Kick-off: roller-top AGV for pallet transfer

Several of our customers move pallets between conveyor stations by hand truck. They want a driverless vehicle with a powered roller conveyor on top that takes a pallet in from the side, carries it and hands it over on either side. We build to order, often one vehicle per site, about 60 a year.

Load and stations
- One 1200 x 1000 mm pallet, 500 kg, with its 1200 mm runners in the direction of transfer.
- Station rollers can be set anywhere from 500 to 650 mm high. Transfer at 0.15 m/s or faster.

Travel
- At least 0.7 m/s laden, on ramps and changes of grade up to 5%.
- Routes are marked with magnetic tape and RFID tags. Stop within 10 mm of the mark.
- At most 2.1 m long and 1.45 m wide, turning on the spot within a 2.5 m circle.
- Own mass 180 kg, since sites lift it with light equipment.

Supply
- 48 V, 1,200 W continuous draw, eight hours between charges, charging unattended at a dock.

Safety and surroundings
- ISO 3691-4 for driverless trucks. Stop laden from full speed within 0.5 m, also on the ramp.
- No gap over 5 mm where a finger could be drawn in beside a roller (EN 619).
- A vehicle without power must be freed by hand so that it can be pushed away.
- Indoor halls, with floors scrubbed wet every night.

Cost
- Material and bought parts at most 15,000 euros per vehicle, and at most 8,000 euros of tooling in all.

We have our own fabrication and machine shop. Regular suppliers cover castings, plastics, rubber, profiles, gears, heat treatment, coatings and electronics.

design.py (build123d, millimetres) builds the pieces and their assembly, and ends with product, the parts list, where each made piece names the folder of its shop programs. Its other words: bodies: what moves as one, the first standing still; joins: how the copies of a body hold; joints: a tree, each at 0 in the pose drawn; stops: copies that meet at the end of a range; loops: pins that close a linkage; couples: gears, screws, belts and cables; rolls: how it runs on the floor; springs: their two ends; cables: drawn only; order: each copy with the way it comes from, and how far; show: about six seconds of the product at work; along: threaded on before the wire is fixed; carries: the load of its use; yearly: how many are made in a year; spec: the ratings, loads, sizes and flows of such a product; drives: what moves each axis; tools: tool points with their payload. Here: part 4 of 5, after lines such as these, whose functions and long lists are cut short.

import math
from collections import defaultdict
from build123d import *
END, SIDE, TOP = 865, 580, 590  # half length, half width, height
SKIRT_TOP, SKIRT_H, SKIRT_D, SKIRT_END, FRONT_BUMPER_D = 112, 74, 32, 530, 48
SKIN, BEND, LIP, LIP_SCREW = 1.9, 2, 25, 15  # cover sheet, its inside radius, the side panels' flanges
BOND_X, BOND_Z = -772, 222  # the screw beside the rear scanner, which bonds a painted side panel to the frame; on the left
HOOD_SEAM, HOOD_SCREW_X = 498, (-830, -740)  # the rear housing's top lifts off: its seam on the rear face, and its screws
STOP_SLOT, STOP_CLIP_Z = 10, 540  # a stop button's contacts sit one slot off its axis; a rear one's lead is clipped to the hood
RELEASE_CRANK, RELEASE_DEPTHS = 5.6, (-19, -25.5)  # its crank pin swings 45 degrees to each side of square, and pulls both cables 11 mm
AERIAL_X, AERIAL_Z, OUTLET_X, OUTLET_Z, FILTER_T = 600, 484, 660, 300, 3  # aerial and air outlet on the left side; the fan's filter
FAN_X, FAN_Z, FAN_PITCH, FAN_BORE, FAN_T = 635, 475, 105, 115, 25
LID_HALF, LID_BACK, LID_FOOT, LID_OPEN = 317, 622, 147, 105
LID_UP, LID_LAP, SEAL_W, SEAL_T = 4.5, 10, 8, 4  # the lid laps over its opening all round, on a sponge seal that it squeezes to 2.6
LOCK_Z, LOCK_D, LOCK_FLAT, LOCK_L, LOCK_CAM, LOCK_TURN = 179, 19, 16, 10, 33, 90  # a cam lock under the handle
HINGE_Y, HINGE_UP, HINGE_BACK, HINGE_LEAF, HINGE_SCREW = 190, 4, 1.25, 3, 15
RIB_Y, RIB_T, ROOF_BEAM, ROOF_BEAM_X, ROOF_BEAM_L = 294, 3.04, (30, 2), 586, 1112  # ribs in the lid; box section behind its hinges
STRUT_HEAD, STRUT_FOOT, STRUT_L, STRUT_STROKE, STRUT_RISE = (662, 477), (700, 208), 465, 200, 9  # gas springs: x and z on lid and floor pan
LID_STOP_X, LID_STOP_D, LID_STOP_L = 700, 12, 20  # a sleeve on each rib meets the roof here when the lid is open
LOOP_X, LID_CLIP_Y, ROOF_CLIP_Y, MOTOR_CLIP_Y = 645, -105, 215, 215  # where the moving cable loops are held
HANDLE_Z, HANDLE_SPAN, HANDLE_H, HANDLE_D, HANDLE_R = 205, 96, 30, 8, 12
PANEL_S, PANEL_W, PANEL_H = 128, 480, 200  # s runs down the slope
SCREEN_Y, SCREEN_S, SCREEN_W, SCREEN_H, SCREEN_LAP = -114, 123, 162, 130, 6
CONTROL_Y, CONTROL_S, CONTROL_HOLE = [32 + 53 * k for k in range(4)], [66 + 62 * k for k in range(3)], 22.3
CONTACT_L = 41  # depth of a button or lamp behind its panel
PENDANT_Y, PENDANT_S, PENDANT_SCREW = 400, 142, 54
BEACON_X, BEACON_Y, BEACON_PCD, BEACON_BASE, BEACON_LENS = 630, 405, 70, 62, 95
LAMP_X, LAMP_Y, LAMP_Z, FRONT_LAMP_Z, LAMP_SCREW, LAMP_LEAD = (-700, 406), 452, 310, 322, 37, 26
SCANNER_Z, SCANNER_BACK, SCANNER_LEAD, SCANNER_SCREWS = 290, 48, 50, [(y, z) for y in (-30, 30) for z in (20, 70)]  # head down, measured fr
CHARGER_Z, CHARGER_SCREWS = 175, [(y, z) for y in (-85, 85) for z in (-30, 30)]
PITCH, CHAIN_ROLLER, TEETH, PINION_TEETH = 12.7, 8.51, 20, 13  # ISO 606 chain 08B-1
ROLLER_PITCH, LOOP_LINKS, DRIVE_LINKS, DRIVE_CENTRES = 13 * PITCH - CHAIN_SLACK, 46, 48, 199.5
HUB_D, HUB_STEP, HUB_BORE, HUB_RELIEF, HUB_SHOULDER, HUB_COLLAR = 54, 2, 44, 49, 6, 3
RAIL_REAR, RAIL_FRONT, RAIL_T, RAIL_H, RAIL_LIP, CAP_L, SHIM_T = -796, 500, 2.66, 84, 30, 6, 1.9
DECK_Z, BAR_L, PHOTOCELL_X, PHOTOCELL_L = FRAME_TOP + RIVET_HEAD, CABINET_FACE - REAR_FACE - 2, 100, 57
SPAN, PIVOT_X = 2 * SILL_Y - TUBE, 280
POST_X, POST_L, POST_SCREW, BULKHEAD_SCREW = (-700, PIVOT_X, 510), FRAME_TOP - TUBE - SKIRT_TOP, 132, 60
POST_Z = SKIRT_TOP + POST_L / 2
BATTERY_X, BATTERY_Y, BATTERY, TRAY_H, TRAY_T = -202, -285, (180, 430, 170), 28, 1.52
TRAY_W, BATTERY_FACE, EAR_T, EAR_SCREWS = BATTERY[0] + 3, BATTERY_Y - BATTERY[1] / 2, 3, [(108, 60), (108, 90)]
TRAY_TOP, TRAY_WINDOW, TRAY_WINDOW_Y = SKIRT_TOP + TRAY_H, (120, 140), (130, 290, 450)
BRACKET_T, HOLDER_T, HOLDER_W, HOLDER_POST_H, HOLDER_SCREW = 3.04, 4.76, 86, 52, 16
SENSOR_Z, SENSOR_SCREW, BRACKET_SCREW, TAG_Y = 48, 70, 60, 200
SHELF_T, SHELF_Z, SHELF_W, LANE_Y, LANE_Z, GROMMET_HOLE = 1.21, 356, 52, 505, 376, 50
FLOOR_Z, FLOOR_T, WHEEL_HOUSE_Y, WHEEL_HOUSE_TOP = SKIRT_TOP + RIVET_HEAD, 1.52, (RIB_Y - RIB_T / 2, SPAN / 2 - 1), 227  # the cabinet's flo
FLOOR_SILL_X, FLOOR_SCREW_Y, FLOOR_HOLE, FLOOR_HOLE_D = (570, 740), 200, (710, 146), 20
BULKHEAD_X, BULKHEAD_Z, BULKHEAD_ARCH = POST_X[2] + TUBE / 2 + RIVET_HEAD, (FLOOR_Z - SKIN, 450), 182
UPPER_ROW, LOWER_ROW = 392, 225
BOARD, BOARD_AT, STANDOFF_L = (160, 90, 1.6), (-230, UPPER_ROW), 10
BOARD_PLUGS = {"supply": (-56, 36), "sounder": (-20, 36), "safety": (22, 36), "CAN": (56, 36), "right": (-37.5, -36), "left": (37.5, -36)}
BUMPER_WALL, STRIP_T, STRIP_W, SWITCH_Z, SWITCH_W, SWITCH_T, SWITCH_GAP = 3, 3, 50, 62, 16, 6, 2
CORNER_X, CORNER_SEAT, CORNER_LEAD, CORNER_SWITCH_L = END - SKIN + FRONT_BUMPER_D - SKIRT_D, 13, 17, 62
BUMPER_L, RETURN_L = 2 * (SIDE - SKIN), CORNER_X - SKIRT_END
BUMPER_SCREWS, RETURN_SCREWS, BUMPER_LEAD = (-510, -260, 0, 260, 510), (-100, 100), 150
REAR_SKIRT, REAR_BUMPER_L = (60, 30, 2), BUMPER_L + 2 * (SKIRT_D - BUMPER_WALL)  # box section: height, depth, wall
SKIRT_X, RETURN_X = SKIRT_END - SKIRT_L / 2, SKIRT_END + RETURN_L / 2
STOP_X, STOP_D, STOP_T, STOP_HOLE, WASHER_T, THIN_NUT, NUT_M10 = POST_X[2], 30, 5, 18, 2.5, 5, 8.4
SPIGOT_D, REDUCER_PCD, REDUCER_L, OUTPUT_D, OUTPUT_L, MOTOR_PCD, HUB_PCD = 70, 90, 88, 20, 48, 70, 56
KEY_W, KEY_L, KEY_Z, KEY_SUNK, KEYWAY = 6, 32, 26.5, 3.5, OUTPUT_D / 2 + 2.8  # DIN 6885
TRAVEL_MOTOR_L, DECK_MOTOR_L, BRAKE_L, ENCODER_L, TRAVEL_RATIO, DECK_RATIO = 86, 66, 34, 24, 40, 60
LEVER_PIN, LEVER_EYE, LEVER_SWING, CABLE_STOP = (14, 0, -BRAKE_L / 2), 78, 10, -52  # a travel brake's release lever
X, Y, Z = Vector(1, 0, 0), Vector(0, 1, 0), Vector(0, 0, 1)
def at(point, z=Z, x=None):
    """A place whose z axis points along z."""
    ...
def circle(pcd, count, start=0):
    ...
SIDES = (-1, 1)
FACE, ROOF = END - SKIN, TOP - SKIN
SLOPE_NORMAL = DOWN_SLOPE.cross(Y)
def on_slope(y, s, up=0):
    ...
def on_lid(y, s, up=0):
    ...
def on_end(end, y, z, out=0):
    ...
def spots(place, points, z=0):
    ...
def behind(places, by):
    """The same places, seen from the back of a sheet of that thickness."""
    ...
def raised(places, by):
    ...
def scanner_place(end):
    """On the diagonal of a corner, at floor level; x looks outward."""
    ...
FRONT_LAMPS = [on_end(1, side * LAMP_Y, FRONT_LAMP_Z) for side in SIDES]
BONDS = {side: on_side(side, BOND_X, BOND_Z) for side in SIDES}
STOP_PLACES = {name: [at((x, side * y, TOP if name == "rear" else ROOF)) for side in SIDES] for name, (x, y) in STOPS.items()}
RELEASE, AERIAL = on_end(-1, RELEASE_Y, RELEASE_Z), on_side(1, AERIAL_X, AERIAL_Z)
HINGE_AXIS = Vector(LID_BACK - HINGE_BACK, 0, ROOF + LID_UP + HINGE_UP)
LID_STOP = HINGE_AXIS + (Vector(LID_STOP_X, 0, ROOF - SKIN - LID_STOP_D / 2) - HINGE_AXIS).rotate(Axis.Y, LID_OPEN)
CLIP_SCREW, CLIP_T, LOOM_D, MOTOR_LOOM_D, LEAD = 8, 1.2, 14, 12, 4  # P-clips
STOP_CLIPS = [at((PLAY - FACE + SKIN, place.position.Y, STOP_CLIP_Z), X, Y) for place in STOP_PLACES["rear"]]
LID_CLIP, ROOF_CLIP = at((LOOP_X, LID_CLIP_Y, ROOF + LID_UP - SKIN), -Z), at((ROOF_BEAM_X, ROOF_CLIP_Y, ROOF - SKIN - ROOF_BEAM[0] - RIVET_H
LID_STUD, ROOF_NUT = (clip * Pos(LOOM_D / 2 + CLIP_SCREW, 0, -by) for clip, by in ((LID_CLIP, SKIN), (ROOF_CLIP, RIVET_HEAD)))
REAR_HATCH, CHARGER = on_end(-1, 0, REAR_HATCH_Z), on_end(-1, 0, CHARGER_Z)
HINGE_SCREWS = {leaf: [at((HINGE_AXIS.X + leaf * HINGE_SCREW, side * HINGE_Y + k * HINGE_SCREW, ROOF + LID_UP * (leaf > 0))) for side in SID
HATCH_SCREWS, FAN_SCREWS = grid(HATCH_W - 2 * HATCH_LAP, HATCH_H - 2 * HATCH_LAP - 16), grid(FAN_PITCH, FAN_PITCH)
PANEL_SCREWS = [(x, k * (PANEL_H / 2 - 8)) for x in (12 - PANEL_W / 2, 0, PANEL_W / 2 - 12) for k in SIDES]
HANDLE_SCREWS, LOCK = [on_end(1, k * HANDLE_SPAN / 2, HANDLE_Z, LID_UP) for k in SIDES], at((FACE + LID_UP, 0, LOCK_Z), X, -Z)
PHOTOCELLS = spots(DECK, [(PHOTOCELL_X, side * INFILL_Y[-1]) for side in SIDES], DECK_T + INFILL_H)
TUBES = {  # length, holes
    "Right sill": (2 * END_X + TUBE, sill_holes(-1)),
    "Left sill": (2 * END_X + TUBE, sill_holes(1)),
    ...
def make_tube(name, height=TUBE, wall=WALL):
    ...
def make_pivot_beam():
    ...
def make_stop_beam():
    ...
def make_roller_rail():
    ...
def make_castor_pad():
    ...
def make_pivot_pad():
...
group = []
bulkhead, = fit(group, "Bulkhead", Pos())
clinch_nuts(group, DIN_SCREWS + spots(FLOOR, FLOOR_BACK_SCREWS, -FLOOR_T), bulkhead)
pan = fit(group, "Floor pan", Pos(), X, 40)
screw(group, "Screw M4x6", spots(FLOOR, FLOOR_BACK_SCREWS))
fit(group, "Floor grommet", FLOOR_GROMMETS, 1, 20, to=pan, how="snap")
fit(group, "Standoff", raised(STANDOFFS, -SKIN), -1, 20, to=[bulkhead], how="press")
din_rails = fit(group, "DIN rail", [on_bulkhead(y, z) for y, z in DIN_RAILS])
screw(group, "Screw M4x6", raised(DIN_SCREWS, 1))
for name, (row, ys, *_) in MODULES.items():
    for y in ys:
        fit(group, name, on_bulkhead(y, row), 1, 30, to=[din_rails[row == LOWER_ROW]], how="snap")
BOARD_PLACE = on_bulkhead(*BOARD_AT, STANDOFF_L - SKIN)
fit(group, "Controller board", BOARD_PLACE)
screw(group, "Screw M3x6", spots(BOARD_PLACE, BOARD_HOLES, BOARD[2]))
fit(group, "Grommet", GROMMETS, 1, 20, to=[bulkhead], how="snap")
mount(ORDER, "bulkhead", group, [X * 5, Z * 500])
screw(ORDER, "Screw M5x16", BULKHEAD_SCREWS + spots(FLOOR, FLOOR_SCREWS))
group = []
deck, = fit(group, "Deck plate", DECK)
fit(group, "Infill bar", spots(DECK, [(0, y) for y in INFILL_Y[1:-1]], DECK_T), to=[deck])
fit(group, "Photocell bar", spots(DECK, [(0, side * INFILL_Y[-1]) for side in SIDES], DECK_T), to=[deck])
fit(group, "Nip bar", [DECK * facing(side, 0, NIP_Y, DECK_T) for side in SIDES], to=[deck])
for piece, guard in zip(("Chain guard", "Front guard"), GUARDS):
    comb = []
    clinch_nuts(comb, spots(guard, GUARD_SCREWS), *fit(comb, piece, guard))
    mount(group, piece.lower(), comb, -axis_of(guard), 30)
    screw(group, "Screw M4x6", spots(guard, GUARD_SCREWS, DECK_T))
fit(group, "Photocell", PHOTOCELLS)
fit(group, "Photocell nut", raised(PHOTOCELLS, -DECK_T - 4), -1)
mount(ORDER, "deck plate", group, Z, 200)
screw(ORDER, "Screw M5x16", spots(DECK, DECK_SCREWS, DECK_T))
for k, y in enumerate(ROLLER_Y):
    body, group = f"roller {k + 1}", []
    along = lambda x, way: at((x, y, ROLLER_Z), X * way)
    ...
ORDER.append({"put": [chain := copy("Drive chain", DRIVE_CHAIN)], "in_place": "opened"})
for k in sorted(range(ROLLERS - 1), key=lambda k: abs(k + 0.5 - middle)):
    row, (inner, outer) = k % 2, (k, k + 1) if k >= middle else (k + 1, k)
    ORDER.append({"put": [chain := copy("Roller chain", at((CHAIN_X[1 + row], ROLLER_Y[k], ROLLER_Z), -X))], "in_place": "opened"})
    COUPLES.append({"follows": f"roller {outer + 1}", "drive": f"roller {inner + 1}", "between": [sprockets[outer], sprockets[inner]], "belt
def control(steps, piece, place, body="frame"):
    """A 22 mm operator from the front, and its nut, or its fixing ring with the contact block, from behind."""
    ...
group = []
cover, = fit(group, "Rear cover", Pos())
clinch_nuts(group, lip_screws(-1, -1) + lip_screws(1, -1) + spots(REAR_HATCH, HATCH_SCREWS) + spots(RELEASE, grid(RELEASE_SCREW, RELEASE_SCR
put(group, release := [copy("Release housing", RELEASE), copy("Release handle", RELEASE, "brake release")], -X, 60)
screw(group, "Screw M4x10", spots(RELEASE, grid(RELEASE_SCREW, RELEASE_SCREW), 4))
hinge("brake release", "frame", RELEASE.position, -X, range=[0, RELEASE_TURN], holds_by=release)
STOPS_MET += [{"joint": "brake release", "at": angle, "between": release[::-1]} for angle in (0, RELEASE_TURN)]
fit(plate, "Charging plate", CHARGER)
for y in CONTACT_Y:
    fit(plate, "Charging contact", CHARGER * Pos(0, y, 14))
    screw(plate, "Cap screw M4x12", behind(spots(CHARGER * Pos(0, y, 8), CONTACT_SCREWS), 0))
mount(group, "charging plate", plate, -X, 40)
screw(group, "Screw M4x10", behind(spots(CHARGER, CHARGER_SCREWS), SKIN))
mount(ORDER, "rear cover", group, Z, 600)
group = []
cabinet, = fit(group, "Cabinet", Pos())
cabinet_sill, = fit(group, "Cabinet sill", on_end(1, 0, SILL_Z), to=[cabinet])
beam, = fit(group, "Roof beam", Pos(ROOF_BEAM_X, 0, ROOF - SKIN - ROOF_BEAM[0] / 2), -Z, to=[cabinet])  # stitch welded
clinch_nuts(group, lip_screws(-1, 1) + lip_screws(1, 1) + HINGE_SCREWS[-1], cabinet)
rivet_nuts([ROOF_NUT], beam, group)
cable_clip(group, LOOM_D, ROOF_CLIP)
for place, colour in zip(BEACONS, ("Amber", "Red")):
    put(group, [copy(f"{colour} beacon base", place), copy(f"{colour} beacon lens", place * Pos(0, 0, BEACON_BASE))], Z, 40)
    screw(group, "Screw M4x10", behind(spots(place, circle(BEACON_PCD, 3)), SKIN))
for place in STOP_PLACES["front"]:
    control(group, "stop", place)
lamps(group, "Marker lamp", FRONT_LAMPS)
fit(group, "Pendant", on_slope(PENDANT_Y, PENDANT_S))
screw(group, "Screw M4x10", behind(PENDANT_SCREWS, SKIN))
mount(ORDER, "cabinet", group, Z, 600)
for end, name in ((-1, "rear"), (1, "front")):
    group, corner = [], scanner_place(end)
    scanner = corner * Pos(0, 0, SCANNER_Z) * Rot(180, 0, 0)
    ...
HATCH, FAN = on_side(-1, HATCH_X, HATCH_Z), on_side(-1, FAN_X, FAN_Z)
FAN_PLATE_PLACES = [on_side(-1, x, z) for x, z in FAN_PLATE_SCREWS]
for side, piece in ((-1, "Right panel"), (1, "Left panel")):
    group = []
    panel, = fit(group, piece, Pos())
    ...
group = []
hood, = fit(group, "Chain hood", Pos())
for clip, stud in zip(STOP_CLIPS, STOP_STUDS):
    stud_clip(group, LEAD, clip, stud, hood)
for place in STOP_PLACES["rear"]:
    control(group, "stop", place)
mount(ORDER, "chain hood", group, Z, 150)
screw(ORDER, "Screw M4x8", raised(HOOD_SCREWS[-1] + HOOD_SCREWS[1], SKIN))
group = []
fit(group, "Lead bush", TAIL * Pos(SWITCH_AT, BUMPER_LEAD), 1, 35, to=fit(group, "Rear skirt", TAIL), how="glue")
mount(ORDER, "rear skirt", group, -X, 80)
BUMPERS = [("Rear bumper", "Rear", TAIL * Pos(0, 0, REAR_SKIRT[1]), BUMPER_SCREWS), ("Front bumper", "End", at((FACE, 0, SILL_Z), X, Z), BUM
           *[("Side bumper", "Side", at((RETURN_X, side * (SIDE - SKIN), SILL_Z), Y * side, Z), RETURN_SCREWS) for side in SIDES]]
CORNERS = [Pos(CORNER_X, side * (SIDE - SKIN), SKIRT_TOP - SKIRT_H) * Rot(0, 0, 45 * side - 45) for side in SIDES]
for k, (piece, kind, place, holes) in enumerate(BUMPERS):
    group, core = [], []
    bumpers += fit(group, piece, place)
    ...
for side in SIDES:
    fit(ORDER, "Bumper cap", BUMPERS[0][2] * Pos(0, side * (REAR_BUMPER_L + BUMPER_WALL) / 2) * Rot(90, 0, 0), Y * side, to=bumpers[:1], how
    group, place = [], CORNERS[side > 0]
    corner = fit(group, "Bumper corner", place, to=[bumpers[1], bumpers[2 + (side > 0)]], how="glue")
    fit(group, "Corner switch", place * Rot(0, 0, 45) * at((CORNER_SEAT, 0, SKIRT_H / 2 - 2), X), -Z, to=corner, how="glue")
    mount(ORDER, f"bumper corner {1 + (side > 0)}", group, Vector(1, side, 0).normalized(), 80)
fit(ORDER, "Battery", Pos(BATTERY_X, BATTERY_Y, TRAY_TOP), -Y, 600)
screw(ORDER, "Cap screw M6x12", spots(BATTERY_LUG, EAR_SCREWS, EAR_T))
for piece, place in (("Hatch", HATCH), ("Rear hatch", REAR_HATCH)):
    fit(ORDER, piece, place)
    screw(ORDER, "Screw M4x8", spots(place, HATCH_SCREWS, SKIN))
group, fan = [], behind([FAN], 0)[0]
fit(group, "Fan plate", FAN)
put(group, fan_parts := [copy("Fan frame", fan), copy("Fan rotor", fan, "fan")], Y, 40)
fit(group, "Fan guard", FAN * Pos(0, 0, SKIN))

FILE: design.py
put(group, [copy("Filter frame", fan * Pos(0, 0, FAN_T)), copy("Filter mat", fan * Pos(0, 0, FAN_T + 2))], Y, 40)
screw(group, "Screw M4x40", spots(FAN, FAN_SCREWS, SKIN + 1.6))
fit(group, "Lock nut M4", spots(fan, FAN_SCREWS, FAN_T + FILTER_T), 1, 15)
mount(ORDER, "fan plate", group, -Y, 80)
screw(ORDER, "Screw M4x8", raised(FAN_PLATE_PLACES, SKIN))
hinge("fan", "frame", fan.position, Y)
DRIVES.append({"joint": "fan", "by": fan_parts, "rated": 0.007, "peak": 0.015, "speed": 13800})

# Lid with the control panel
CONTROLS = [["Green lamp", "Green lamp", "Amber lamp", "Red lamp"],  # power, running, charging, fault
            ["Flush button", "Flush button", "Flush button", "Selector"],  # reset, deck left, deck right, on and off
            ["stop", "Selector", "Red button", "Green button"]]  # emergency stop, manual or automatic, halt, start
HARD_WIRED = {"stop": (2, 0), "mode": (2, 1), "reset": (1, 0), "power": (1, 3)}  # row and column of the controls that have a cable of their own
group, desk, PANEL, SCREEN = [], [], on_lid(0, PANEL_S), on_lid(SCREEN_Y, SCREEN_S, SKIN)
lid, = fit(group, "Lid", Pos(), body="lid")
fit(group, "Lid rib", [at((0, side * RIB_Y, 0), -Y) for side in SIDES], -SLOPE_NORMAL, 80, "lid", [lid])  # stitch welded
clinch_nuts(group, HINGE_SCREWS[1] + spots(PANEL, PANEL_SCREWS), lid, "lid")
stud_clip(group, LOOM_D, LID_CLIP, LID_STUD, lid, "lid")
seal, = fit(group, "Lid seal", Pos(), -SLOPE_NORMAL, 300, "lid", [lid], "glue")
fit(desk, "Control panel", PANEL, body="lid")
fit(desk, "Screen", SCREEN, body="lid")
fit(desk, "Screen clamp", behind([SCREEN], SKIN), body="lid")
for s, row in zip(CONTROL_S, CONTROLS):
    for y, piece in zip(CONTROL_Y, row):
        control(desk, piece, on_lid(y, s, SKIN), "lid")
fit(group, "Handle", on_end(1, 0, HANDLE_Z, LID_UP), body="lid")
screw(group, "Screw M4x8", behind(HANDLE_SCREWS, SKIN), "lid")
put(group, lock := [copy("Lock barrel", LOCK, "lid"), copy("Lock plug", LOCK, "lid lock")], X, 60)
fit(group, "Lock nut", behind([LOCK], SKIN), 1, 30, "lid")
lock_cam, = fit(group, "Lock cam", LOCK, -1, 20, "lid lock")
for side in SIDES:
    place = Pos(HINGE_AXIS + Y * (side * HINGE_Y))
    put(group, [copy("Hinge moving leaf", place, "lid"), copy("Hinge fixed leaf", place)], Z, 30)
screw(group, "Screw M4x8", raised(HINGE_SCREWS[1], HINGE_LEAF), "lid")
mount(ORDER, "lid", group, [Z * 12, Vector(300, 0, 150)])
screw(ORDER, "Screw M4x8", raised(HINGE_SCREWS[-1], HINGE_LEAF))
hinge("lid", "frame", HINGE_AXIS, -Y, range=[0, LID_OPEN], after={"lid lock": LOCK_TURN}, holds_by=[lock_cam, cabinet_sill])  # shut, by the lock; open, by the gas springs
hinge("lid lock", "lid", LOCK.position, X, range=[0, LOCK_TURN], holds_by=lock)
STOPS_MET.append({"joint": "lid", "at": 0, "between": [seal, cabinet]})


def through_window(start, first):
    """The way out from a place at a lid rib: off its seat, in below the rib, and up through the control panel's window."""
    stations = [start + first, Vector(700, (start + first).Y, 420), Vector(700, math.copysign(180, start.Y), 420), Vector(790, math.copysign(180, start.Y), 420)]
    return [xyz(first), *(xyz(b - a) for a, b in zip(stations, stations[1:])), [0, 0, 300]]


# The lid's stops, and its gas springs of 80 N: 15 N m against the open lid's 4. They are fitted with the lid shut, through its window
for side, name in ((-1, "right strut"), (1, "left strut")):
    seat = at(LID_STOP + Y * (side * (RIB_Y + RIB_T / 2)), Y * side)
    stop = [copy("Cap screw M6x35", *behind([seat], RIB_T), "lid"), copy("Stop sleeve", seat, "lid"), copy("Lock nut M6", seat * Pos(0, 0, LID_STOP_L), "lid")]
    ORDER += [{"put": [part], "path": through_window(seat.position, Y * (side * travel))} for part, travel in zip(stop, (-38, 34, 16))]
    STOPS_MET.append({"joint": "lid", "at": LID_OPEN, "between": [stop[1], cabinet]})
    head, foot = (Vector(x, side * (RIB_Y - RIB_T / 2), z) for x, z in (STRUT_HEAD, STRUT_FOOT))
    down, ball = (foot - head).normalized(), Y * (-side * STRUT_RISE)
    drawn_out = (HINGE_AXIS + (head - HINGE_AXIS).rotate(Axis.Y, -LID_OPEN) - foot).length  # 460 of 465
    top, bottom = at(head, ball, down), at(foot, ball, -down)
    strut = [copy("Gas spring tube", top, name), copy("Gas spring rod", bottom, name + " rod")]
    ORDER.append({"put": [*strut, copy("Ball stud", top, "lid"), copy("Ball stud", bottom)], "path": [[0, -100 * side, 0], [105, 0, 0], [0, 0, 450]]})
    for piece, by in (("Washer M6", 0), ("Lock nut M6", 1.6)):
        ORDER.append({"put": [copy(piece, *behind([top], RIB_T + by), "lid")], "path": through_window(head, Y * (15 * side))})
        ORDER.append({"put": [copy(piece, *behind([bottom], FLOOR_T + by))], "path": [[0, 15 * side, 0], [0, 0, -250]]})
    hinge(name, "lid", head + ball, Y)
    JOINTS.append({"name": name + " rod", "type": "slide", "on": name, "moves": name + " rod", "at": xyz(foot + ball), "axis": xyz(down), "range": [0, round(drawn_out - (foot - head).length, 2)]})
    SPRINGS.append({"copy": strut[1], "from": ["frame", xyz(foot + ball)], "to": ["lid", xyz(head + ball)]})  # the gas behind the rod is the spring
    LOOPS.append({"between": [name + " rod", "frame"], "at": xyz(foot + ball), "axis": xyz(Y)})
mount(ORDER, "control panel", desk, SLOPE_NORMAL, 80)
screw(ORDER, "Screw M4x8", spots(PANEL, PANEL_SCREWS, SKIN), "lid")

# ---------------------------------------------------------------- cables
POWER, DATA, WIRE = 6, 5, 2.5  # diameters
MOTOR_CABLES = [(DATA, "green"), (LEAD, "black"), (POWER, "orange")]
LANES, LAYERS = (-12, -4, 4, 12), [556 + 9 * k for k in range(7)]  # side by side on the shelves; x of each layer before the bulkhead
TOP_RUN, MID_RUN, LOW_RUN, FRONT_RUN, RISER_Y, DROP_Y = 470, 322, 146, 660, 460, 168  # the bundles above, between, below and before the rows of modules
STOP_LOOP_Z, CABLES = 270, []


def run(d, corners, body="frame"):
    """Straights from corner to corner, bent at 3.8 diameters."""
    points = [Vector(corner) for corner in corners]
    ways = [(b - a).normalized() for a, b in zip(points, points[1:])]
    through = [(points[0], ways[0])]
    for corner, u, v in zip(points[1:], ways, ways[1:]):
        reach = 3.8 * d * math.tan(math.radians(u.get_angle(v) / 2))
        through += [(corner - u * reach, u), (corner + v * reach, v)]
    return [[body, xyz(point), xyz(way)] for point, way in through + [(points[-1], ways[-1])]]


def cable(d, colour, corners, body="frame", lead=(), beside_d=0):
    """lead: the part of it that a moving body carries; beside_d: a thicker cable whose bends it follows."""
    CABLES.append({"d": d, "finish": colour + " rubber", "through": [*lead, *run(max(d, beside_d), corners, body)]})


def terminal(name, way, shift=0, k=0):
    """y and z where a wire enters a module, from above (1) or from below (-1)."""
    row, ys, _, height, *_ = MODULES[name]
    return ys[k] + shift, row + way * height / 2


def safety_in(shift, way=-1):
    return terminal("Safety controller", way, shift)


def signal_terminal(side, way, k):
    return terminal("Signal terminals", way, side * (18 * k - 27), side > 0)


def front_entry(corner, side, way, k):
    """From a corner before the signal terminals into their front."""
    y, z = signal_terminal(side, way, k)
    return [(corner[0], corner[1], z - 9 * way), (corner[0], y, z - 9 * way), (BULKHEAD_X + SKIN + MODULES["Signal terminals"][4] - 20, y, z - 9 * way)]


def into(layer, y, level, end):
    """Along the bulkhead at that level, from y to a terminal."""
    return [(LAYERS[layer], y, level), (LAYERS[layer], end[0], level), (LAYERS[layer], *end)]


def shelf(side, row, column, start, level, end):
    """From start up or down to its lane on a shelf, forward through the grommet, and along the bulkhead to its terminal."""
    x, y, _ = start[-1]
    lane_y, lane_z = side * (LANE_Y + LANES[column]), LANE_Z + LANES[row]
    along, level = [*start, (x, y, lane_z), (x, lane_y, lane_z)], level + math.copysign(8 * column, level - LANE_Z)
    if level > LOWER_ROW:
        return [*along, (LAYERS[row], lane_y, lane_z), *into(row, lane_y, level, end)]
    x, drop, over = LAYERS[row + 3], side * (DROP_Y + 8 * column), MID_RUN - 30 - 8 * column  # over the wheel house, and down between the modules
    return [*along, (x, lane_y, lane_z), (x, lane_y, over), (x, drop, over), *into(row + 3, drop, level, end)]


def link(d, colour, layer, start, level, end):
    cable(d, colour, [(LAYERS[layer], *start), *into(layer, start[0], level, end)])


def motor_terminal(drive, k, shift):
    """Where a motor's cable ends: that of its brake (k = 1) on the brake relay, the others on its drive."""
    return terminal("Brake relay", -1, 7 * (drive - 1)) if k == 1 else terminal("Servo drive", -1, shift, drive)


def board_plug(name, x):
    plug = (BOARD_PLACE * Pos(*BOARD_PLUGS[name], BOARD[2])).position
    return [(x, plug.Y, plug.Z), plug]


def ahead(place, *distances):
    """Points on the z axis of a place."""
    return [(place * Pos(0, 0, distance)).position for distance in distances]


# Battery, charger and motors
plugs = {pole: [(BATTERY_X + x, BATTERY_FACE - out, TRAY_TOP + z + up) for out, up in ((16, 0), (45, 0), (45, 64), (-100, 64))] for pole, (x, z) in BATTERY_PLUGS.items()}
for k, (pole, colour) in enumerate((("minus", "black"), ("plus", "red"))):
    cable(POWER, colour, shelf(1, 3, k, plugs[pole], TOP_RUN, terminal("Isolator", 1, 9 - 18 * k)))
    post, bend = ahead(CHARGER * Pos(0, CONTACT_Y[k], 14), -CONTACT_POST, 9 * k - 87)
    cable(POWER, colour, shelf(1, 3, k + 2, [post, bend, bend + Y * 200], TOP_RUN, terminal("Contactor", 1, 9 - 18 * k, 2)))
cable(LEAD, "purple", shelf(-1, 2, 0, plugs["data"], MID_RUN, signal_terminal(-1, 1, 0)))
IN_CLIP = [(0.9, 3.3), (3, -1.9), (-2.5, -1.6)]
for k, (d, colour) in enumerate(MOTOR_CABLES):
    cable(d, colour, shelf(1, 2, k, [SOCKETS["deck"][k]], LOW_RUN, motor_terminal(1, k, 16 - 16 * k)))
    for side, name in ((-1, "right"), (1, "left")):  # a loop from the rocker to the clip on the pivot beam
        socket, (dy, dz) = SOCKETS[name][k], IN_CLIP[k]
        held = MOTOR_CLIPS[side].position + (0, -side * dy, MOTOR_LOOM_D / 2 + CLIP_T + dz)
        cable(d, colour, shelf(side, 1, k, [held - X * (50 + 3 * dz), held + X * (46 + 10 * k)], LOW_RUN, motor_terminal(1 + side, k, side * (16 - 16 * k))),
              lead=run(d, [socket, socket + Z * 26, socket + (45, 0, 26)], name + " arm"))

# The brake release: a Bowden cable to each travel brake, and its switch
for side, name in ((-1, "right"), (1, "left")):
    brake, y, z = BRAKES[name], RELEASE_CLIP.position.Y + 3 * side, RELEASE_CLIP.position.Z + MOTOR_LOOM_D / 2 + CLIP_T
    eye, sheath, bend = ahead(brake * Pos(LEVER_EYE, 0), LEVER_PIN[2] - 5, CABLE_STOP, CABLE_STOP - 55)
    crank, = ahead(RELEASE * Pos(-RELEASE_CRANK, RELEASE_CRANK), RELEASE_DEPTHS[side > 0])
    way = [(bend.X, bend.Y, 215), *[(-100, 110, 215)] * (side < 0), (-400, 120 + 3 * side, 215), (-580, y, z), (crank.X, y, z), crank]
    through = [[name + " brake lever", xyz(eye), xyz(-axis_of(brake))], *run(12, [sheath, bend, *way])]
    through[1][0], through[2][0], through[-1][0] = name + " arm", name + " arm", "brake release"
    CABLES.append({"d": DATA, "finish": "black plastic", "through": through})
cable(LEAD, "yellow", shelf(1, 0, 1, ahead(RELEASE * Pos(0, -12), -36, -100), MID_RUN, safety_in(0)))

# Sensors, lamps, fan, aerial and pendant
for side in SIDES:
    rear, front = ([(x + LAMP_LEAD, side * y, LAMP_Z) for y in (SIDE, RISER_Y)] for x in LAMP_X)
    for column, start in ((3, rear), (2, ahead(PHOTOCELLS[side > 0], -PHOTOCELL_L)), (0, front)):
        cable(LEAD, "grey", shelf(side, 0, column, start, MID_RUN, signal_terminal(side, 1, column)))
    beacon = (BEACON_X, side * BEACON_Y, ROOF)
    cable(LEAD, "grey", [beacon, *front_entry(beacon, side, 1, 2)])
    lamp = ahead(FRONT_LAMPS[side > 0] * Pos(LAMP_LEAD, 0), 0, FRONT_RUN - 10 - FACE)
    cable(LEAD, "grey", lamp + front_entry(xyz(lamp[1]), side, 1, 1))
    loom = front_entry((FRONT_RUN, 0), side, 1, 0)[:0:-1]
    plug = board_plug("left" if side > 0 else "right", FRONT_RUN)
    cable(POWER, "grey", [*loom, (FRONT_RUN, loom[1][1], plug[0][2]), *plug])
for end, place in zip(SIDES, FLOOR_BRACKETS):
    x, y = (place * Pos(0, 0, -18)).position.X, 4 - FLOOR_HOLE[1]
    start = [(x, -82.5, SENSOR_Z), (x, y, SENSOR_Z), (FLOOR_HOLE[0] if end > 0 else x + 70, y, SENSOR_Z)]
    cable(LEAD, "purple", start + front_entry(start[2], -1, -1, 0) if end > 0 else shelf(-1, 2, 1, start, MID_RUN, signal_terminal(-1, 1, 1)))
start = [(x, FLOOR_HOLE[1], SENSOR_Z) for x in ((FLOOR_BRACKETS[2] * Pos(0, 0, BRACKET_T + 80)).position.X, FLOOR_HOLE[0])]
cable(LEAD, "purple", start + front_entry(start[1], 1, -1, 0))
y, z = terminal("Radio", 1, 10)
cable(3, "black", [*ahead(AERIAL, -12), (AERIAL_X, y, AERIAL_Z), (AERIAL_X, y, z)])
start = (FAN_X, FAN_T / 2 - SIDE, FAN_Z - 60)
cable(LEAD, "black", [start, *front_entry(start, -1, 1, 3)])
start = ahead(on_slope(PENDANT_Y, PENDANT_S), 0, -60)
cable(LEAD, "purple", [*start, *front_entry(xyz(start[1]), 1, 1, 3)])
start = ahead(on_slope(PENDANT_Y + 2.5, PENDANT_S), 0, -40)  # its enabling switch
cable(WIRE, "yellow", [*start, (start[1].X, start[1].Y, MID_RUN - 16), *into(6, start[1].Y, MID_RUN - 16, safety_in(36))])

# Stop buttons, scanners and bumpers
for side in SIDES:
    front, (block,) = (ahead(STOP_PLACES[name][side > 0] * Pos(-STOP_SLOT * slots, 0), depth) for name, slots, depth in (("front", 1, -SKIN - CONTACT_L), ("rear", 1.5, -22)))
    x, y, z = ahead(STOP_CLIPS[side > 0], CLIP_T + LEAD / 2)[0]
    down = RAIL_REAR - RAIL_LIP - 8  # a rear button's lead goes through its clip and down behind the roller rail, into a loop that lets the hood lift off
    rear = [xyz(block), (x, y, block.Z), (x, y, z - 18), (down, y, HOOD_SEAM + 6), (down, y, STOP_LOOP_Z), (down + 46, y, STOP_LOOP_Z)]
    cable(LEAD, "yellow", shelf(1, 2, 3, rear, MID_RUN, safety_in(-12)) if side > 0 else shelf(-1, 3, 2, rear, MID_RUN, safety_in(-27)))
    cable(LEAD, "yellow", [*front, (front[0].X, front[0].Y, TOP_RUN - 8), *into(6, 0, TOP_RUN - 8, safety_in(27 * side, 1))[1:]])
    y = side * (SPAN / 2 - 10)
    back, strip = POST_X[2] - 40, BUMPER_WALL + STRIP_T
    start = [(RETURN_X, side * (SIDE - SKIN + strip), SWITCH_Z), (RETURN_X, y, SWITCH_Z), (back, y, SWITCH_Z), (back, side * RISER_Y, SWITCH_Z)]
    cable(LEAD, "yellow", shelf(side, 1, 3, start, MID_RUN, safety_in(27 * side)))
    for way, depth in ((-1, strip), (1, strip + SKIRT_D - FRONT_BUMPER_D)):  # each corner's switch lies in the chain between the side's strip and the front's
        lead = [(-45, depth + SWITCH_T / 2, SWITCH_Z - SWITCH_W / 2 - SKIRT_TOP + SKIRT_H), (-15, CORNER_LEAD + 1, 8), (6.5, CORNER_LEAD + 1, 8)]
        cable(WIRE, "yellow", [(CORNERS[side > 0] * Pos(*((u, v) if way != side else (v, u)), z)).position for u, v, z in lead])
    scanner = ahead(scanner_place(side) * at((0, 0, SCANNER_Z - SCANNER_LEAD), X), 0, -140)
    switch = [(x, -side * BUMPER_LEAD, SWITCH_Z) for x in ((BUMPERS[side > 0][2] * Pos(0, 0, BUMPER_WALL + STRIP_T)).position.X, FLOOR_HOLE[0] if side > 0 else -800)]
    if side < 0:
        cable(DATA, "yellow", shelf(-1, 3, 1, scanner, MID_RUN, safety_in(-36)))
        cable(LEAD, "yellow", shelf(-1, 3, 3, [*switch, (switch[1][0], -200, SWITCH_Z)], MID_RUN, safety_in(-18)))
    else:
        for d, start, shift in ((DATA, scanner, 27), (LEAD, switch, -27)):
            x, y, _ = start[1]
            cable(d, "yellow", [*start, (x, y, MID_RUN - 24), *into(6, y, MID_RUN - 24, safety_in(shift))])

# Each side panel's bonding wire ends under a screw of the cable shelf
for side in SIDES:
    y, z = side * (SPAN / 2 - 5), POST_Z + POST_SCREW
    cable(WIRE, "green", [*ahead(BONDS[side], -SKIN - 5), (BOND_X, y, BOND_Z), (BOND_X, y, z), (POST_X[0] - 4, y, z)])

# Between the modules
for k, colour in enumerate(("red", "black")):
    link(POWER, colour, 2 - k, terminal("Contactor", -1, 0, 2), MID_RUN, terminal("Isolator", -1))
    link(POWER, colour, 2 - k, terminal("Isolator", -1, 18), MID_RUN - 10, terminal("Contactor", -1, 0, 1))
    link(POWER, colour, 2 - k, terminal("Contactor", 1, 0, 1), TOP_RUN, terminal("Contactor", 1))
    link(POWER, colour, 2 - k, terminal("Contactor", -1), MID_RUN - 8, terminal("Servo drive", 1, 16, 2))
    for drive in (0, 1):
        link(POWER, colour, 4 - 3 * k, terminal("Servo drive", 1, -8, drive + 1), MID_RUN - 18, terminal("Servo drive", 1, 14, drive))
link(DATA, "red", 3, terminal("Isolator", -1), MID_RUN, terminal("Supply terminals", -1, 36))
link(DATA, "red", 0, terminal("Supply terminals", 1, 27), TOP_RUN - 8, terminal("Main relay", 1, -6))
link(DATA, "red", 0, terminal("Main relay", -1), MID_RUN - 2, terminal("Converter", 1, 18))
link(LEAD, "red", 2, terminal("Contactor", 1, 9), TOP_RUN - 16, terminal("Precharge unit", 1, -9))
link(LEAD, "red", 3, terminal("Precharge unit", -1), MID_RUN + 10, terminal("Contactor", -1, 9))
link(LEAD, "yellow", 3, safety_in(36, 1), TOP_RUN + 8, terminal("Precharge unit", 1, 9))
link(LEAD, "blue", 2, terminal("Supply terminals", -1, -27), MID_RUN - 4, terminal("Servo drive", 1, -16, 2))
for k in (0, 1):
    link(LEAD, "blue", 5, terminal("Servo drive", 1, -24, k + 1), MID_RUN - 22, terminal("Servo drive", 1, 6, k))
    link(DATA, "green", 3, terminal("Servo drive", 1, -24 * (1 - k), 2 * k), MID_RUN - 2, safety_in(4 + 36 * k))
cable(DATA, "blue", [(LAYERS[1], *terminal("Supply terminals", -1, 27)), (LAYERS[1], *terminal("Converter", 1, -27))])
link(LEAD, "blue", 0, terminal("Supply terminals", 1, -27), TOP_RUN - 10, terminal("Radio", 1))
link(LEAD, "blue", 0, terminal("Supply terminals", 1, -9), TOP_RUN, terminal("Safety controller", 1, 27))
for k in (0, 1):
    link(LEAD, "yellow", 4, safety_in(27 - 18 * k, 1), TOP_RUN + 8 * k, terminal("Contactor", 1, 0, k))
    link(DATA, "purple", 0, terminal("Servo drive", 1, 16, k), MID_RUN - 20, terminal("Servo drive", 1, -16, k + 1))
link(DATA, "purple", 0, safety_in(-9), MID_RUN - 4, terminal("Servo drive", 1, -16))
link(LEAD, "purple", 0, terminal("Servo drive", 1, 16, 2), MID_RUN - 4, terminal("Radio", -1))
link(LEAD, "yellow", 5, safety_in(18, 1), TOP_RUN, terminal("Contactor", 1, 0, 2))
for k in range(3):
    link(LEAD, "black", 6, terminal("Servo drive", 1, 0, k), MID_RUN - 14 - 5 * k, terminal("Brake relay", 1, 7 - 7 * k))
link(LEAD, "yellow", 5, safety_in(18), MID_RUN + 4, terminal("Brake relay", 1))
for name, colour, level, end in (("supply", "blue", 12, terminal("Supply terminals", 1, -9)), ("sounder", "black", 18, terminal("Sounder", 1)),
                                 ("safety", "yellow", 4, safety_in(-9, 1)), ("CAN", "purple", -4, safety_in(-27, 1))):
    plug = board_plug(name, LAYERS[2])
    cable(LEAD, colour, [*plug[::-1], *into(2, plug[0][1], TOP_RUN + level, end)])

# Control panel; its loom and the cables of its hard-wired controls hang in a loop along the hinges, between two clips
for j, (s, row) in enumerate(zip(CONTROL_S, CONTROLS)):
    for k, (y, piece) in enumerate(zip(CONTROL_Y, row)):
        for pole, colour in zip(SIDES, ("blue", "red")) if (j, k) not in HARD_WIRED.values() else ():
            depth, start = -CONTACT_L - 14 - 4 * k, (y, s + pole * (6 if "lamp" in piece else 11))
            end = (SCREEN_Y + 64 - 8 * k, SCREEN_S + 0.7 * (s - PANEL_S) + 11 * pole)
            cable(WIRE, colour, [on_lid(*spot, up).position for spot, up in ((start, -CONTACT_L), (start, depth), (end, depth), (end, SKIN - 36))], "lid")
lid_z, roof_z = (clip.position.Z - CLIP_T - LOOM_D / 2 for clip in (LID_CLIP, ROOF_CLIP))
loom = [(POWER, "grey", (0, 0), ahead(SCREEN * Pos(-30, 30), -36, -70), [(LAYERS[1], RISER_Y + 6, roof_z), *into(1, RISER_Y + 6, MID_RUN + 8, signal_terminal(1, 1, 0))])]
for k, ((name, (row, column)), (dx, dz)) in enumerate(zip(HARD_WIRED.items(), circle(POWER + LEAD, 4, 45))):
    button = ahead(on_lid(CONTROL_Y[column] - STOP_SLOT * (name == "stop"), CONTROL_S[row] + 11), -CONTACT_L, -90 - 5 * (k % 2))
    x, (y, z) = LAYERS[0] - 3 * dz / abs(dz), terminal("Main relay", 1, 6) if name == "power" else safety_in(9 * k - 18, 1)
    loom.append((LEAD, "red" if name == "power" else "yellow", (dx, dz), [*button, Vector(button[1].X, SCREEN_Y - 44 - 6 * k, button[1].Z)], [(x, y, roof_z + dz), (x, y, z)]))
for d, colour, (dx, dz), start, end in loom:
    x, y, high, low = LOOP_X + dx, ROOF_CLIP_Y + dx, lid_z + dz, roof_z + dz
    cable(d, colour, [(x, y - 85, low - 14), (x, y - 55, low), (x, y, low), (end[0][0], y, low), *end],
          lead=run(d, [*start, (x, start[-1].Y, high), (x, LID_CLIP_Y + 20, high), (x, LID_CLIP_Y + 50, high - 36)], "lid"), beside_d=POWER)

# ---------------------------------------------------------------- the list of pieces
STAINLESS, COVER_SHEET = "stainless steel 304", "aluminium 5052-H32"
PIECES = {}


def made(material, finish, *names, folder=None, **more):
    for name in names:
        PIECES[name] = {"folder": folder or name.lower().replace(" ", "_"), "material": material, "finish": finish, **more}


def bought(unit, material, *parts, **more):
    """Each part of a unit: name, finish, grams, and its threads if it has any."""
    for name, finish, grams, *threads in parts:
        PIECES[name] = {"bought": unit, "material": material, "finish": finish, "grams": grams, **({"threads": threads[0]} if threads else {}), **more}


def threads(d, pitch, points, z0, z1, male=False):
    return [{"male": male, "d": d, "pitch": pitch, "from": [x, y, z0], "to": [x, y, z1]} for x, y in points]


made(STAINLESS, "stainless steel", *TUBES, "Roller rail", "Castor pad", "Pivot pad", "Beam sleeve", "Skirt tab", "Battery tray", "Battery guide", "Battery lug", "Battery clip",
     "Motor plate", "Motor slide", "Stop shield", "Scanner post", "Rocker beam", "Rocker cap", "Swing arm", "Rocker pad", "Pivot boss", "Fork plate", "Pivot lug", "Pin keeper", "Bearing spacer",
     "Drive disc", "Idle disc", "End drive disc", "End idle disc", "Drive hub", "Idle hub", "Axle tube", "Axle end", "Axle shim", "Handle", "Bumper spacer", "Rear spacer")
made(STAINLESS, "#5c5c5c stainless steel", "Roller tube", "End roller tube")
made(COVER_SHEET, "#a6a4a4 paint", "Control panel")
made(COVER_SHEET, "#0a9a14 paint", "Rear scanner holder", folder="scanner_holder")
made(COVER_SHEET, "#1e9492 paint", "Front scanner holder", folder="scanner_holder")
made("stainless steel 420", "ground steel", "Pivot pin")
made("steel C45", "blackened steel", "Wheel shaft")
made("aluminium 6061-T6", "aluminium", "Bearing housing", "Wheel", "Dust cap", "Drive cap", "End strip", "Rear strip", "Side strip")
made("TPU", "#c8641e rubber", "Tyre")
made("rubber NBR", "black rubber", "Stop pad")
made("rubber EPDM", "#454545 rubber", "Front bumper", "Side bumper", "Bumper corner")
made("rubber EPDM", "#a814a8 rubber", "Rear bumper", "Bumper cap")
made("aluminium 6063-T6", "white paint", "Rear skirt")
made("aluminium 6063-T6", "#d9d7d6 paint", "Roof beam")
made(COVER_SHEET, "#08c80c paint", "Rear hatch", folder="hatch")
made(COVER_SHEET, "#d9d7d6 paint", "Front guard", folder="chain_guard")
made(COVER_SHEET, "aluminium", "Bulkhead", "Floor pan", "Cable shelf", "Sensor bracket")
made(COVER_SHEET, "white paint", "Right panel", "Left panel", "Hood ledge", "Skirt")
made(COVER_SHEET, "#c8600f paint", "Deck plate", "Nip bar", "Infill bar", "Photocell bar")
for name, colour in (("Rear cover", "#08c80c"), ("Chain guard", "#08c80c"), ("Cabinet", "#d9d7d6"), ("Cabinet sill", "#d9d7d6"), ("Lid", "#bfc0e2"), ("Lid rib", "#bfc0e2"),
                     ("Hatch", "#96565a"), ("Fan plate", "#1e9492"), ("Chain hood", "#08c80c")):
    made(COVER_SHEET, colour + " paint", name)
made("FR4", "green", "Controller board")

for name, (standard, d, length, *_) in SCREWS.items():
    PIECES[name] = {"bought": f"{standard} M{d}x{length}", "finish": "zinc steel"}
for name, standard in (("Thin nut M10", "ISO4035 M10"), *((f"Lock nut M{d}", f"ISO10511 M{d}") for d in (4, 5, 6, 10)), ("Washer M6", "ISO7089 M6"),
                       ("Clinch nut", "CLINCH M4"), ("Clinch stud", "STUD M5x12"), ("Standoff", "STANDOFF M3x10")):
    PIECES[name] = {"bought": standard}
CENTRE = [(0, 0)]

BARREL, RING = threads(22, 1.5, CENTRE, -13, -0.5, True), threads(22, 1.5, CENTRE, 0, 14)
bought("blind rivet nut M5, flat head, grip 0.5 to 3, stainless A2", STAINLESS, ("Rivet nut", "stainless steel", 2, threads(5, 0.8, CENTRE, -6.5, -12)))
bought("hexagon weld nut DIN 929 M6, stainless A2", STAINLESS, ("Weld nut M6", "stainless steel", 3, threads(6, 1, CENTRE, 0, 5)))
bought(f"gas spring 6/15, stroke {STRUT_STROKE}, length {STRUT_L}, 80 N, ball sockets and studs", "mild steel S235", ("Gas spring tube", "black paint", 100), ("Gas spring rod", "chrome", 60),
       ("Ball stud", "zinc steel", 7, threads(6, 1, CENTRE, 0, -12.5, True)))
bought(f"aluminium spacer {LID_STOP_D} x 6.4 x {LID_STOP_L}", "aluminium", ("Stop sleeve", "aluminium", 4.4))
bought(f"nylon bush 8 x 5 x {REAR_SKIRT[1]}", "PA6", ("Lead bush", "black plastic", 1))
bought("cable tie 4.8 x 200, black nylon", "PA6", ("Cable tie", "black plastic", 1.4), flexible=True)
for d in (LOOM_D, MOTOR_LOOM_D, LEAD):
    bought(f"nylon P-clip {d} mm, 12 wide, for M5", "PA6", (f"Cable clip {d}", "black plastic", 1.3))
bought("large washer ISO 7093 for M10, 10.5 x 30 x 2.5", "mild steel S235", ("Large washer", "zinc steel", 12))
bought("ball bearing 6007-2RS C3, 35 x 62 x 14", "bearing steel", ("Bearing 6007 inner ring", "steel", 55), ("Bearing 6007 outer ring", "steel", 105))
bought("ball bearing 6204-2RS C3, 20 x 47 x 14", "bearing steel", ("Bearing 6204 inner ring", "steel", 34), ("Bearing 6204 outer ring", "steel", 76))
bought("flanged composite bush 20 x 23 x 16.5, flange 30", "mild steel strip with sintered bronze and PTFE lining", ("Bush", "tin-plated steel", 16))
bought("shaft circlip DIN 471 35 x 1.5, groove 33 x 1.6", "spring steel", ("Circlip 35", "blackened steel", 4), flexible=True)
bought("bore circlip DIN 472 47 x 1.75, groove 49.5 x 1.85", "spring steel", ("Circlip 47", "blackened steel", 6.5), flexible=True)
bought(f"parallel key DIN6885 A {KEY_W} x {KEY_W} x {KEY_L}, steel C45", "steel C45", ("Key", "bright steel", 8.7))
bought("sprocket 08B-1, 13 teeth, bore 20, keyway 6", "steel C45", ("Pinion", "steel", 175, [{"male": False, "d": 5, "pitch": 0.8, "from": [0, 18.5, -11], "to": [0, OUTPUT_D / 2, -11]}]))
bought(f"double simplex sprocket 08B-1, 2 x {TEETH} teeth, stainless, bored {HUB_D} H8 to weld on", STAINLESS, ("Roller sprocket", "stainless steel", 400))
bought(f"plate sprocket 08B-1, {TEETH} teeth, stainless, bored {HUB_D + HUB_STEP} H8 to weld on", STAINLESS, ("Driven sprocket", "stainless steel", 130))
bought(f"roller chain 08B-1, simplex, {LOOP_LINKS} pitches", "steel", ("Roller chain", "dark grey steel", 405))
bought(f"roller chain 08B-1, simplex, {DRIVE_LINKS} pitches", "steel", ("Drive chain", "dark grey steel", 425))
for kind, ratio, watts, torque, length, extras in (("Travel", TRAVEL_RATIO, 400, 1.27, TRAVEL_MOTOR_L, ", hand release and sin/cos safety encoder"),
                                                   ("Deck", DECK_RATIO, 200, 0.64, DECK_MOTOR_L, " and 2500-line encoder")):
    bought(f"planetary reducer {ratio}:1, 80 mm flange, shaft {OUTPUT_D}, sealed, 50 N m, 100 N m peak", "steel",
           (f"{kind} reducer housing", "bright steel", 1000, threads(6, 1, circle(REDUCER_PCD, 4, 45), 0, -10) + threads(4, 0.7, circle(MOTOR_PCD, 4, 45), -REDUCER_L, 12 - REDUCER_L)),
           (f"{kind} reducer input", "steel", 300, [{"male": False, "d": 4, "pitch": 0.7, "from": [11, -0.75, -74], "to": [11, -12, -74]}]), (f"{kind} reducer output", "steel", 510))
    bought(f"brushless servo motor 48 V {watts} W, {torque} N m, 3000 rpm, 60 mm, with 24 V spring brake 1.5 N m{extras}", "steel",
           (f"{kind} motor housing", "black paint", round(3.8 * length)), (f"{kind} motor stator", "copper", 10 * (length - 28)), (f"{kind} motor rotor", "steel", round(4.2 * length)),
           (f"{kind} motor brake", "dark grey steel", 450), (f"{kind} motor encoder", "red plastic", 90))
bought(PIECES["Travel motor brake"]["bought"], "steel", ("Travel brake lever", "zinc steel", 60))
bought("rotary hand lever for two Bowden cables, 11 mm pull, with a detent at each end and a two-channel position switch", "aluminium",
       ("Release housing", "black paint", 190), ("Release handle", "#c81414 paint", 130))
bought("heavy swivel castor, top plate 135 x 105, 100 x 40 polyurethane, 300 kg", "zinc steel", ("Castor plate", "zinc steel", 600), ("Castor fork", "zinc steel", 650))
bought(PIECES["Castor plate"]["bought"], "polyurethane on nylon", ("Castor wheel", "#c8641e rubber", 400))
bought("lithium iron phosphate battery 48 V 40 Ah, with protection, 63 A fuse, thermistor, CAN and keyed plugs", "steel case", ("Battery", "#28468c paint", 18000))
bought("safety laser scanner 270 degrees, 24 V 6 W", "aluminium", ("Scanner body", "#484848 paint", 950, [{"male": False, "d": 5, "pitch": 0.8, "from": [0, y, z], "to": [10, y, z]} for y, z in SCANNER_SCREWS]),
       ("Scanner window", "black plastic", 170), ("Scanner cap", "#e4e4e4 paint", 80))
for colour, lens in (("Amber", "#e07800"), ("Red", "#c40808")):
    bought(f"LED beacon 95 mm, {colour.lower()}, 24 V 3 W", "PC", (f"{colour} beacon base", "#9a9a9a plastic", 220, threads(4, 0.7, circle(BEACON_PCD, 3), 0, 10)), (f"{colour} beacon lens", lens + " plastic", 130))
LAMP_THREADS = threads(4, 0.7, [(-LAMP_SCREW, 0), (LAMP_SCREW, 0)], 0, 10)
bought("LED marker lamp 90 x 45, amber, 24 V 1 W", "PC", ("Marker lamp", "#f09c34 plastic", 60, LAMP_THREADS))
bought("optical docking transceiver 90 x 45, 24 V 1 W", "PC", ("Docking head", "#f2cf5c plastic", 80, LAMP_THREADS))
bought("emergency stop button 22 mm with key against turning, 40 mm head, twist release, double break contact 24 V 3 A", "PA6", ("Stop button body", "#8c8c8c plastic", 20, BARREL), ("Stop button head", "#c81414 plastic", 14),
       ("Stop contact block", "grey plastic", 28, RING))
for colour, lens in (("Green", "#28a03c"), ("Amber", "#d08c50"), ("Red", "#c81414")):
    bought(f"LED pilot lamp 22 mm with screw terminals, 24 V 20 mA, {colour.lower()}", "PC", (f"{colour} lamp", lens + " plastic", 20, BARREL))
for name, finish in (("Green button", "#32b432 plastic"), ("Red button", "#c81414 plastic"), ("Flush button", "stainless steel"), ("Selector", "black plastic")):
    bought(f"operator 22 mm, {name.lower()}", "PA6", (name, finish, 15, BARREL))
bought("fixing ring M22 x 1.5 with two-pole terminal and contact block, 60 V 3 A", "PA6", ("Contact block", "grey plastic", 28, RING))
bought("panel nut M22 x 1.5", "PA6", ("Lamp nut", "black plastic", 3, threads(22, 1.5, CENTRE, 0, 7)))
bought("touch screen 7 inch with 16 inputs and outputs and CAN, 24 V 6 W", "ABS", ("Screen", "black plastic", 520), ("Screen clamp", "zinc steel", 80))
bought("manual control pendant with enabling switch, in its dock, 24 V", "ABS", ("Pendant", "#b2b0d4 plastic", 200, threads(4, 0.7, [(0, -PENDANT_SCREW), (0, PENDANT_SCREW)], 0, 9)))
bought(f"cranked surface hinge 50 x 48, offset {LID_UP}", "zinc", ("Hinge fixed leaf", "#d9d7d6 paint", 32), ("Hinge moving leaf", "#d9d7d6 paint", 24))
bought(f"cam lock {LOCK_D} x {LOCK_L}, cranked cam {LOCK_CAM}, quarter turn, keyed alike", "zinc", ("Lock barrel", "chrome", 13, threads(LOCK_D, 1, CENTRE, 0, -LOCK_L, True)),
       ("Lock plug", "zinc steel", 10), ("Lock cam", "zinc steel", 8), ("Lock nut", "zinc steel", 3, threads(LOCK_D, 1, CENTRE, 0, 3)))
bought(f"self-adhesive seal strip {SEAL_W} x {SEAL_T}, soft EPDM sponge", "foam", ("Lid seal", "black foam", 12))
bought("brushless fan motor with impeller in a 120 x 25 frame, 24 V 3 W", "PBT-GF30", ("Fan frame", "black plastic", 102), ("Fan rotor", "dark grey plastic", 70))
bought("finger guard for a 120 mm fan", "steel", ("Fan guard", "#8a8a8a paint", 35))
bought("filter cassette for a 120 mm fan", "ABS", ("Filter frame", "black plastic", 28), ("Filter mat", "light grey felt", 3))
bought("Wi-Fi puck aerial 2.4 and 5 GHz, stud M12 x 1", "ASA", ("Aerial", "black plastic", 60, threads(12, 1, CENTRE, -12, 0, True)), ("Aerial nut", "nickel", 5, threads(12, 1, CENTRE, 0, 4)))
bought("charging collector plate, two poles, 60 V 60 A", "PA6-GF30", ("Charging plate", "black plastic", 320, threads(4, 0.7, CHARGER_SCREWS, 0, 10)),
       ("Charging contact", "copper", 280, threads(4, 0.7, CONTACT_SCREWS, 0, 7.5)))
SENSOR_THREADS = threads(4, 0.7, [(-SENSOR_SCREW, 0), (SENSOR_SCREW, 0)], 0, 10)
bought("magnetic tape guide sensor, CAN, 24 V 1 W", "ABS", ("Tape sensor", "black plastic", 220, SENSOR_THREADS))
bought("RFID tag reader, CAN, 24 V 2 W", "ABS", ("Tag reader", "blue plastic", 300, SENSOR_THREADS))
bought("diffuse photocell M18 x 1, 24 V", "brass", ("Photocell", "nickel", 50, threads(18, 1, CENTRE, 1 - PHOTOCELL_L, 0, True)), ("Photocell nut", "nickel", 6, threads(18, 1, CENTRE, 0, 4)))
SWITCHES = {"End switch strip": BUMPER_L - 6, "Rear switch strip": REAR_BUMPER_L - 6, "Side switch strip": RETURN_L - 6, "Corner switch": CORNER_SWITCH_L}
for name, length in SWITCHES.items():
    bought(f"safety contact strip {SWITCH_W} x {SWITCH_T}, four-wire, self-adhesive, {length:.0f} long", "PVC", (name, "black plastic", round(0.1 * length)))
bought("rubber grommet for a 20 mm hole, 20 x 13, 1.5 mm panel", "rubber", ("Floor grommet", "black rubber", 3), flexible=True)
bought("rubber grommet for a 50 mm hole, 50 x 43, 2 mm panel", "rubber", ("Grommet", "black rubber", 12), flexible=True)
bought("mounting rail EN 60715 35 x 7.5, 580 long", "zinc steel", ("DIN rail", "zinc steel", 198))
for name, unit, finish, grams in (
        ("Safety controller", "safety controller, 24 two-channel inputs, speed monitor, 24 V 5 W", "yellow plastic", 450), ("Radio", "Wi-Fi to CAN gateway with aerial socket, 24 V 3 W", "dark grey plastic", 200),
        ("Supply terminals", "terminal block group with fuses, 48 V and 24 V", "grey plastic", 280), ("Signal terminals", "three-level sensor terminal block group, 24 V", "grey plastic", 180),
        ("Contactor", "two-pole DC contactor 80 V 63 A, coil 24 V, mirror contact", "#d8d8d0 plastic", 380),
        ("Isolator", "two-pole DC isolator with 63 A fuse", "#d8d8d0 plastic", 300), ("Servo drive", "servo drive 48 V, 15 A, 40 A peak, CAN, safe torque off, 24 V logic and brake supply, encoder loop-through", "black aluminium", 480),
        ("Converter", "DC converter 48 V to 24 V 240 W", "aluminium", 700), ("Sounder", "alarm sounder 24 V 90 dB", "grey plastic", 80),
        ("Brake relay", "safety relay, PL e, coil 24 V, four outputs 24 V 5 A of two force-guided contacts in series, feedback contact", "yellow plastic", 180),
        ("Main relay", "DC relay 80 V 16 A, coil 48 V", "#d8d8d0 plastic", 120), ("Precharge unit", "precharge relay, coil 24 V, with 22 ohm 25 W resistor", "grey plastic", 130)):
    bought(unit + ", clips on DIN rail", "aluminium" if "aluminium" in finish else "PC", (name, finish, grams))
for material, *names in (("copper", "Charging contact"), ("felt", "Filter mat"), ("brass", "Aerial nut"), ("zinc steel", "Screen clamp"), ("aluminium", "Travel motor housing", "Deck motor housing"),
                         ("PC", "Scanner window", "Travel motor encoder", "Deck motor encoder")):  # parts of another material than the rest of their unit
    for name in names:
        PIECES[name]["material"] = material

if __name__ == "__main__":
    def placed(name, shape):
        return [place * shape for place in PLACES[name]]

    assembly = Compound(children=[
        *placed("Right sill", make_tube("Right sill")),  # Right sill
        *placed("Rear member", make_tube("Rear member")),  # Rear member
        *placed("Front member", make_tube("Front member")),  # Front member
        *placed("Pivot beam", make_pivot_beam()),  # Pivot beam
        *placed("Left sill", make_tube("Left sill")),  # Left sill
        *placed("Pivot lug", make_pivot_lug()),  # Pivot lug
        *placed("Skirt tab", make_skirt_tab()),  # Skirt tab
        *placed("Battery tray", make_battery_tray()),  # Battery tray
        *placed("Battery clip", make_battery_clip()),  # Battery clip
        *placed("Post", make_tube("Post")),  # Post
        *placed("Front post", make_tube("Front post")),  # Front post
        *placed("Battery guide", make_battery_guide()),  # Battery guide
        *placed("Battery lug", make_battery_lug()),  # Battery lug
        *placed("Castor beam", make_tube("Castor beam")),  # Castor beam
        *placed("Stop beam", make_stop_beam()),  # Stop beam
        *placed("Scanner post", make_scanner_post()),  # Scanner post
        *placed("Weld nut M6", make_nut(6, 11, 5)),  # Weld nut M6
        *placed("Castor pad", make_castor_pad()),  # Castor pad
        *placed("Pivot pad", make_pivot_pad()),  # Pivot pad
        *placed("Motor plate", make_motor_plate()),  # Motor plate
        *placed("Top rail", make_tube("Top rail")),  # Top rail
        *placed("Roller rail", make_roller_rail()),  # Roller rail
        *placed("Rivet nut", make_rivet_nut()),  # Rivet nut
        *placed("Castor plate", make_castor_plate()),  # Castor plate
        *placed("Castor fork", make_castor_fork()),  # Castor fork
        *placed("Castor wheel", make_castor_wheel()),  # Castor wheel
        *placed("Cap screw M10x25", make_screw("Cap screw M10x25")),  # Cap screw M10x25
        *placed("Sensor bracket", make_sensor_bracket()),  # Sensor bracket
        *placed("Tape sensor", make_floor_sensor(35)),  # Tape sensor
        *placed("Screw M4x10", make_screw("Screw M4x10")),  # Screw M4x10
        *placed("Screw M4x12", make_screw("Screw M4x12")),  # Screw M4x12
        *placed("Screw M5x16", make_screw("Screw M5x16")),  # Screw M5x16
        *placed("Tag reader", make_floor_sensor(80)),  # Tag reader
        *placed("Guide bolt", make_screw("Guide bolt")),  # Guide bolt
        *placed("Beam sleeve", make_beam_sleeve()),  # Beam sleeve
        *placed("Thin nut M10", make_nut(10, 16, THIN_NUT)),  # Thin nut M10
        *placed("Stop pad", make_stop_pad()),  # Stop pad
        *placed("Rocker beam", make_rocker_beam()),  # Rocker beam
        *placed("Rocker cap", make_rocker_cap()),  # Rocker cap
        *placed("Swing arm", make_swing_arm()),  # Swing arm
        *placed("Pivot boss", make_pivot_boss()),  # Pivot boss
        *placed("Rocker pad", make_rocker_pad()),  # Rocker pad
        *placed("Fork plate", make_fork_plate()),  # Fork plate
        *placed("Cap screw M8x16", make_screw("Cap screw M8x16")),  # Cap screw M8x16
        *placed("Cap screw M10x30", make_screw("Cap screw M10x30")),  # Cap screw M10x30
        *placed("Bush", make_bush()),  # Bush
        *placed("Travel reducer housing", make_reducer_housing()),  # Travel reducer housing
        *placed("Travel reducer input", make_reducer_input()),  # Travel reducer input
        *placed("Travel reducer output", make_reducer_output()),  # Travel reducer output
        *placed("Travel motor housing", make_motor_housing(TRAVEL_MOTOR_L)),  # Travel motor housing
        *placed("Travel motor stator", make_motor_stator(TRAVEL_MOTOR_L)),  # Travel motor stator
        *placed("Travel motor rotor", make_motor_rotor(TRAVEL_MOTOR_L)),  # Travel motor rotor
        *placed("Travel motor brake", make_travel_brake()),  # Travel motor brake
        *placed("Travel brake lever", make_brake_lever()),  # Travel brake lever
        *placed("Travel motor encoder", make_motor_encoder()),  # Travel motor encoder
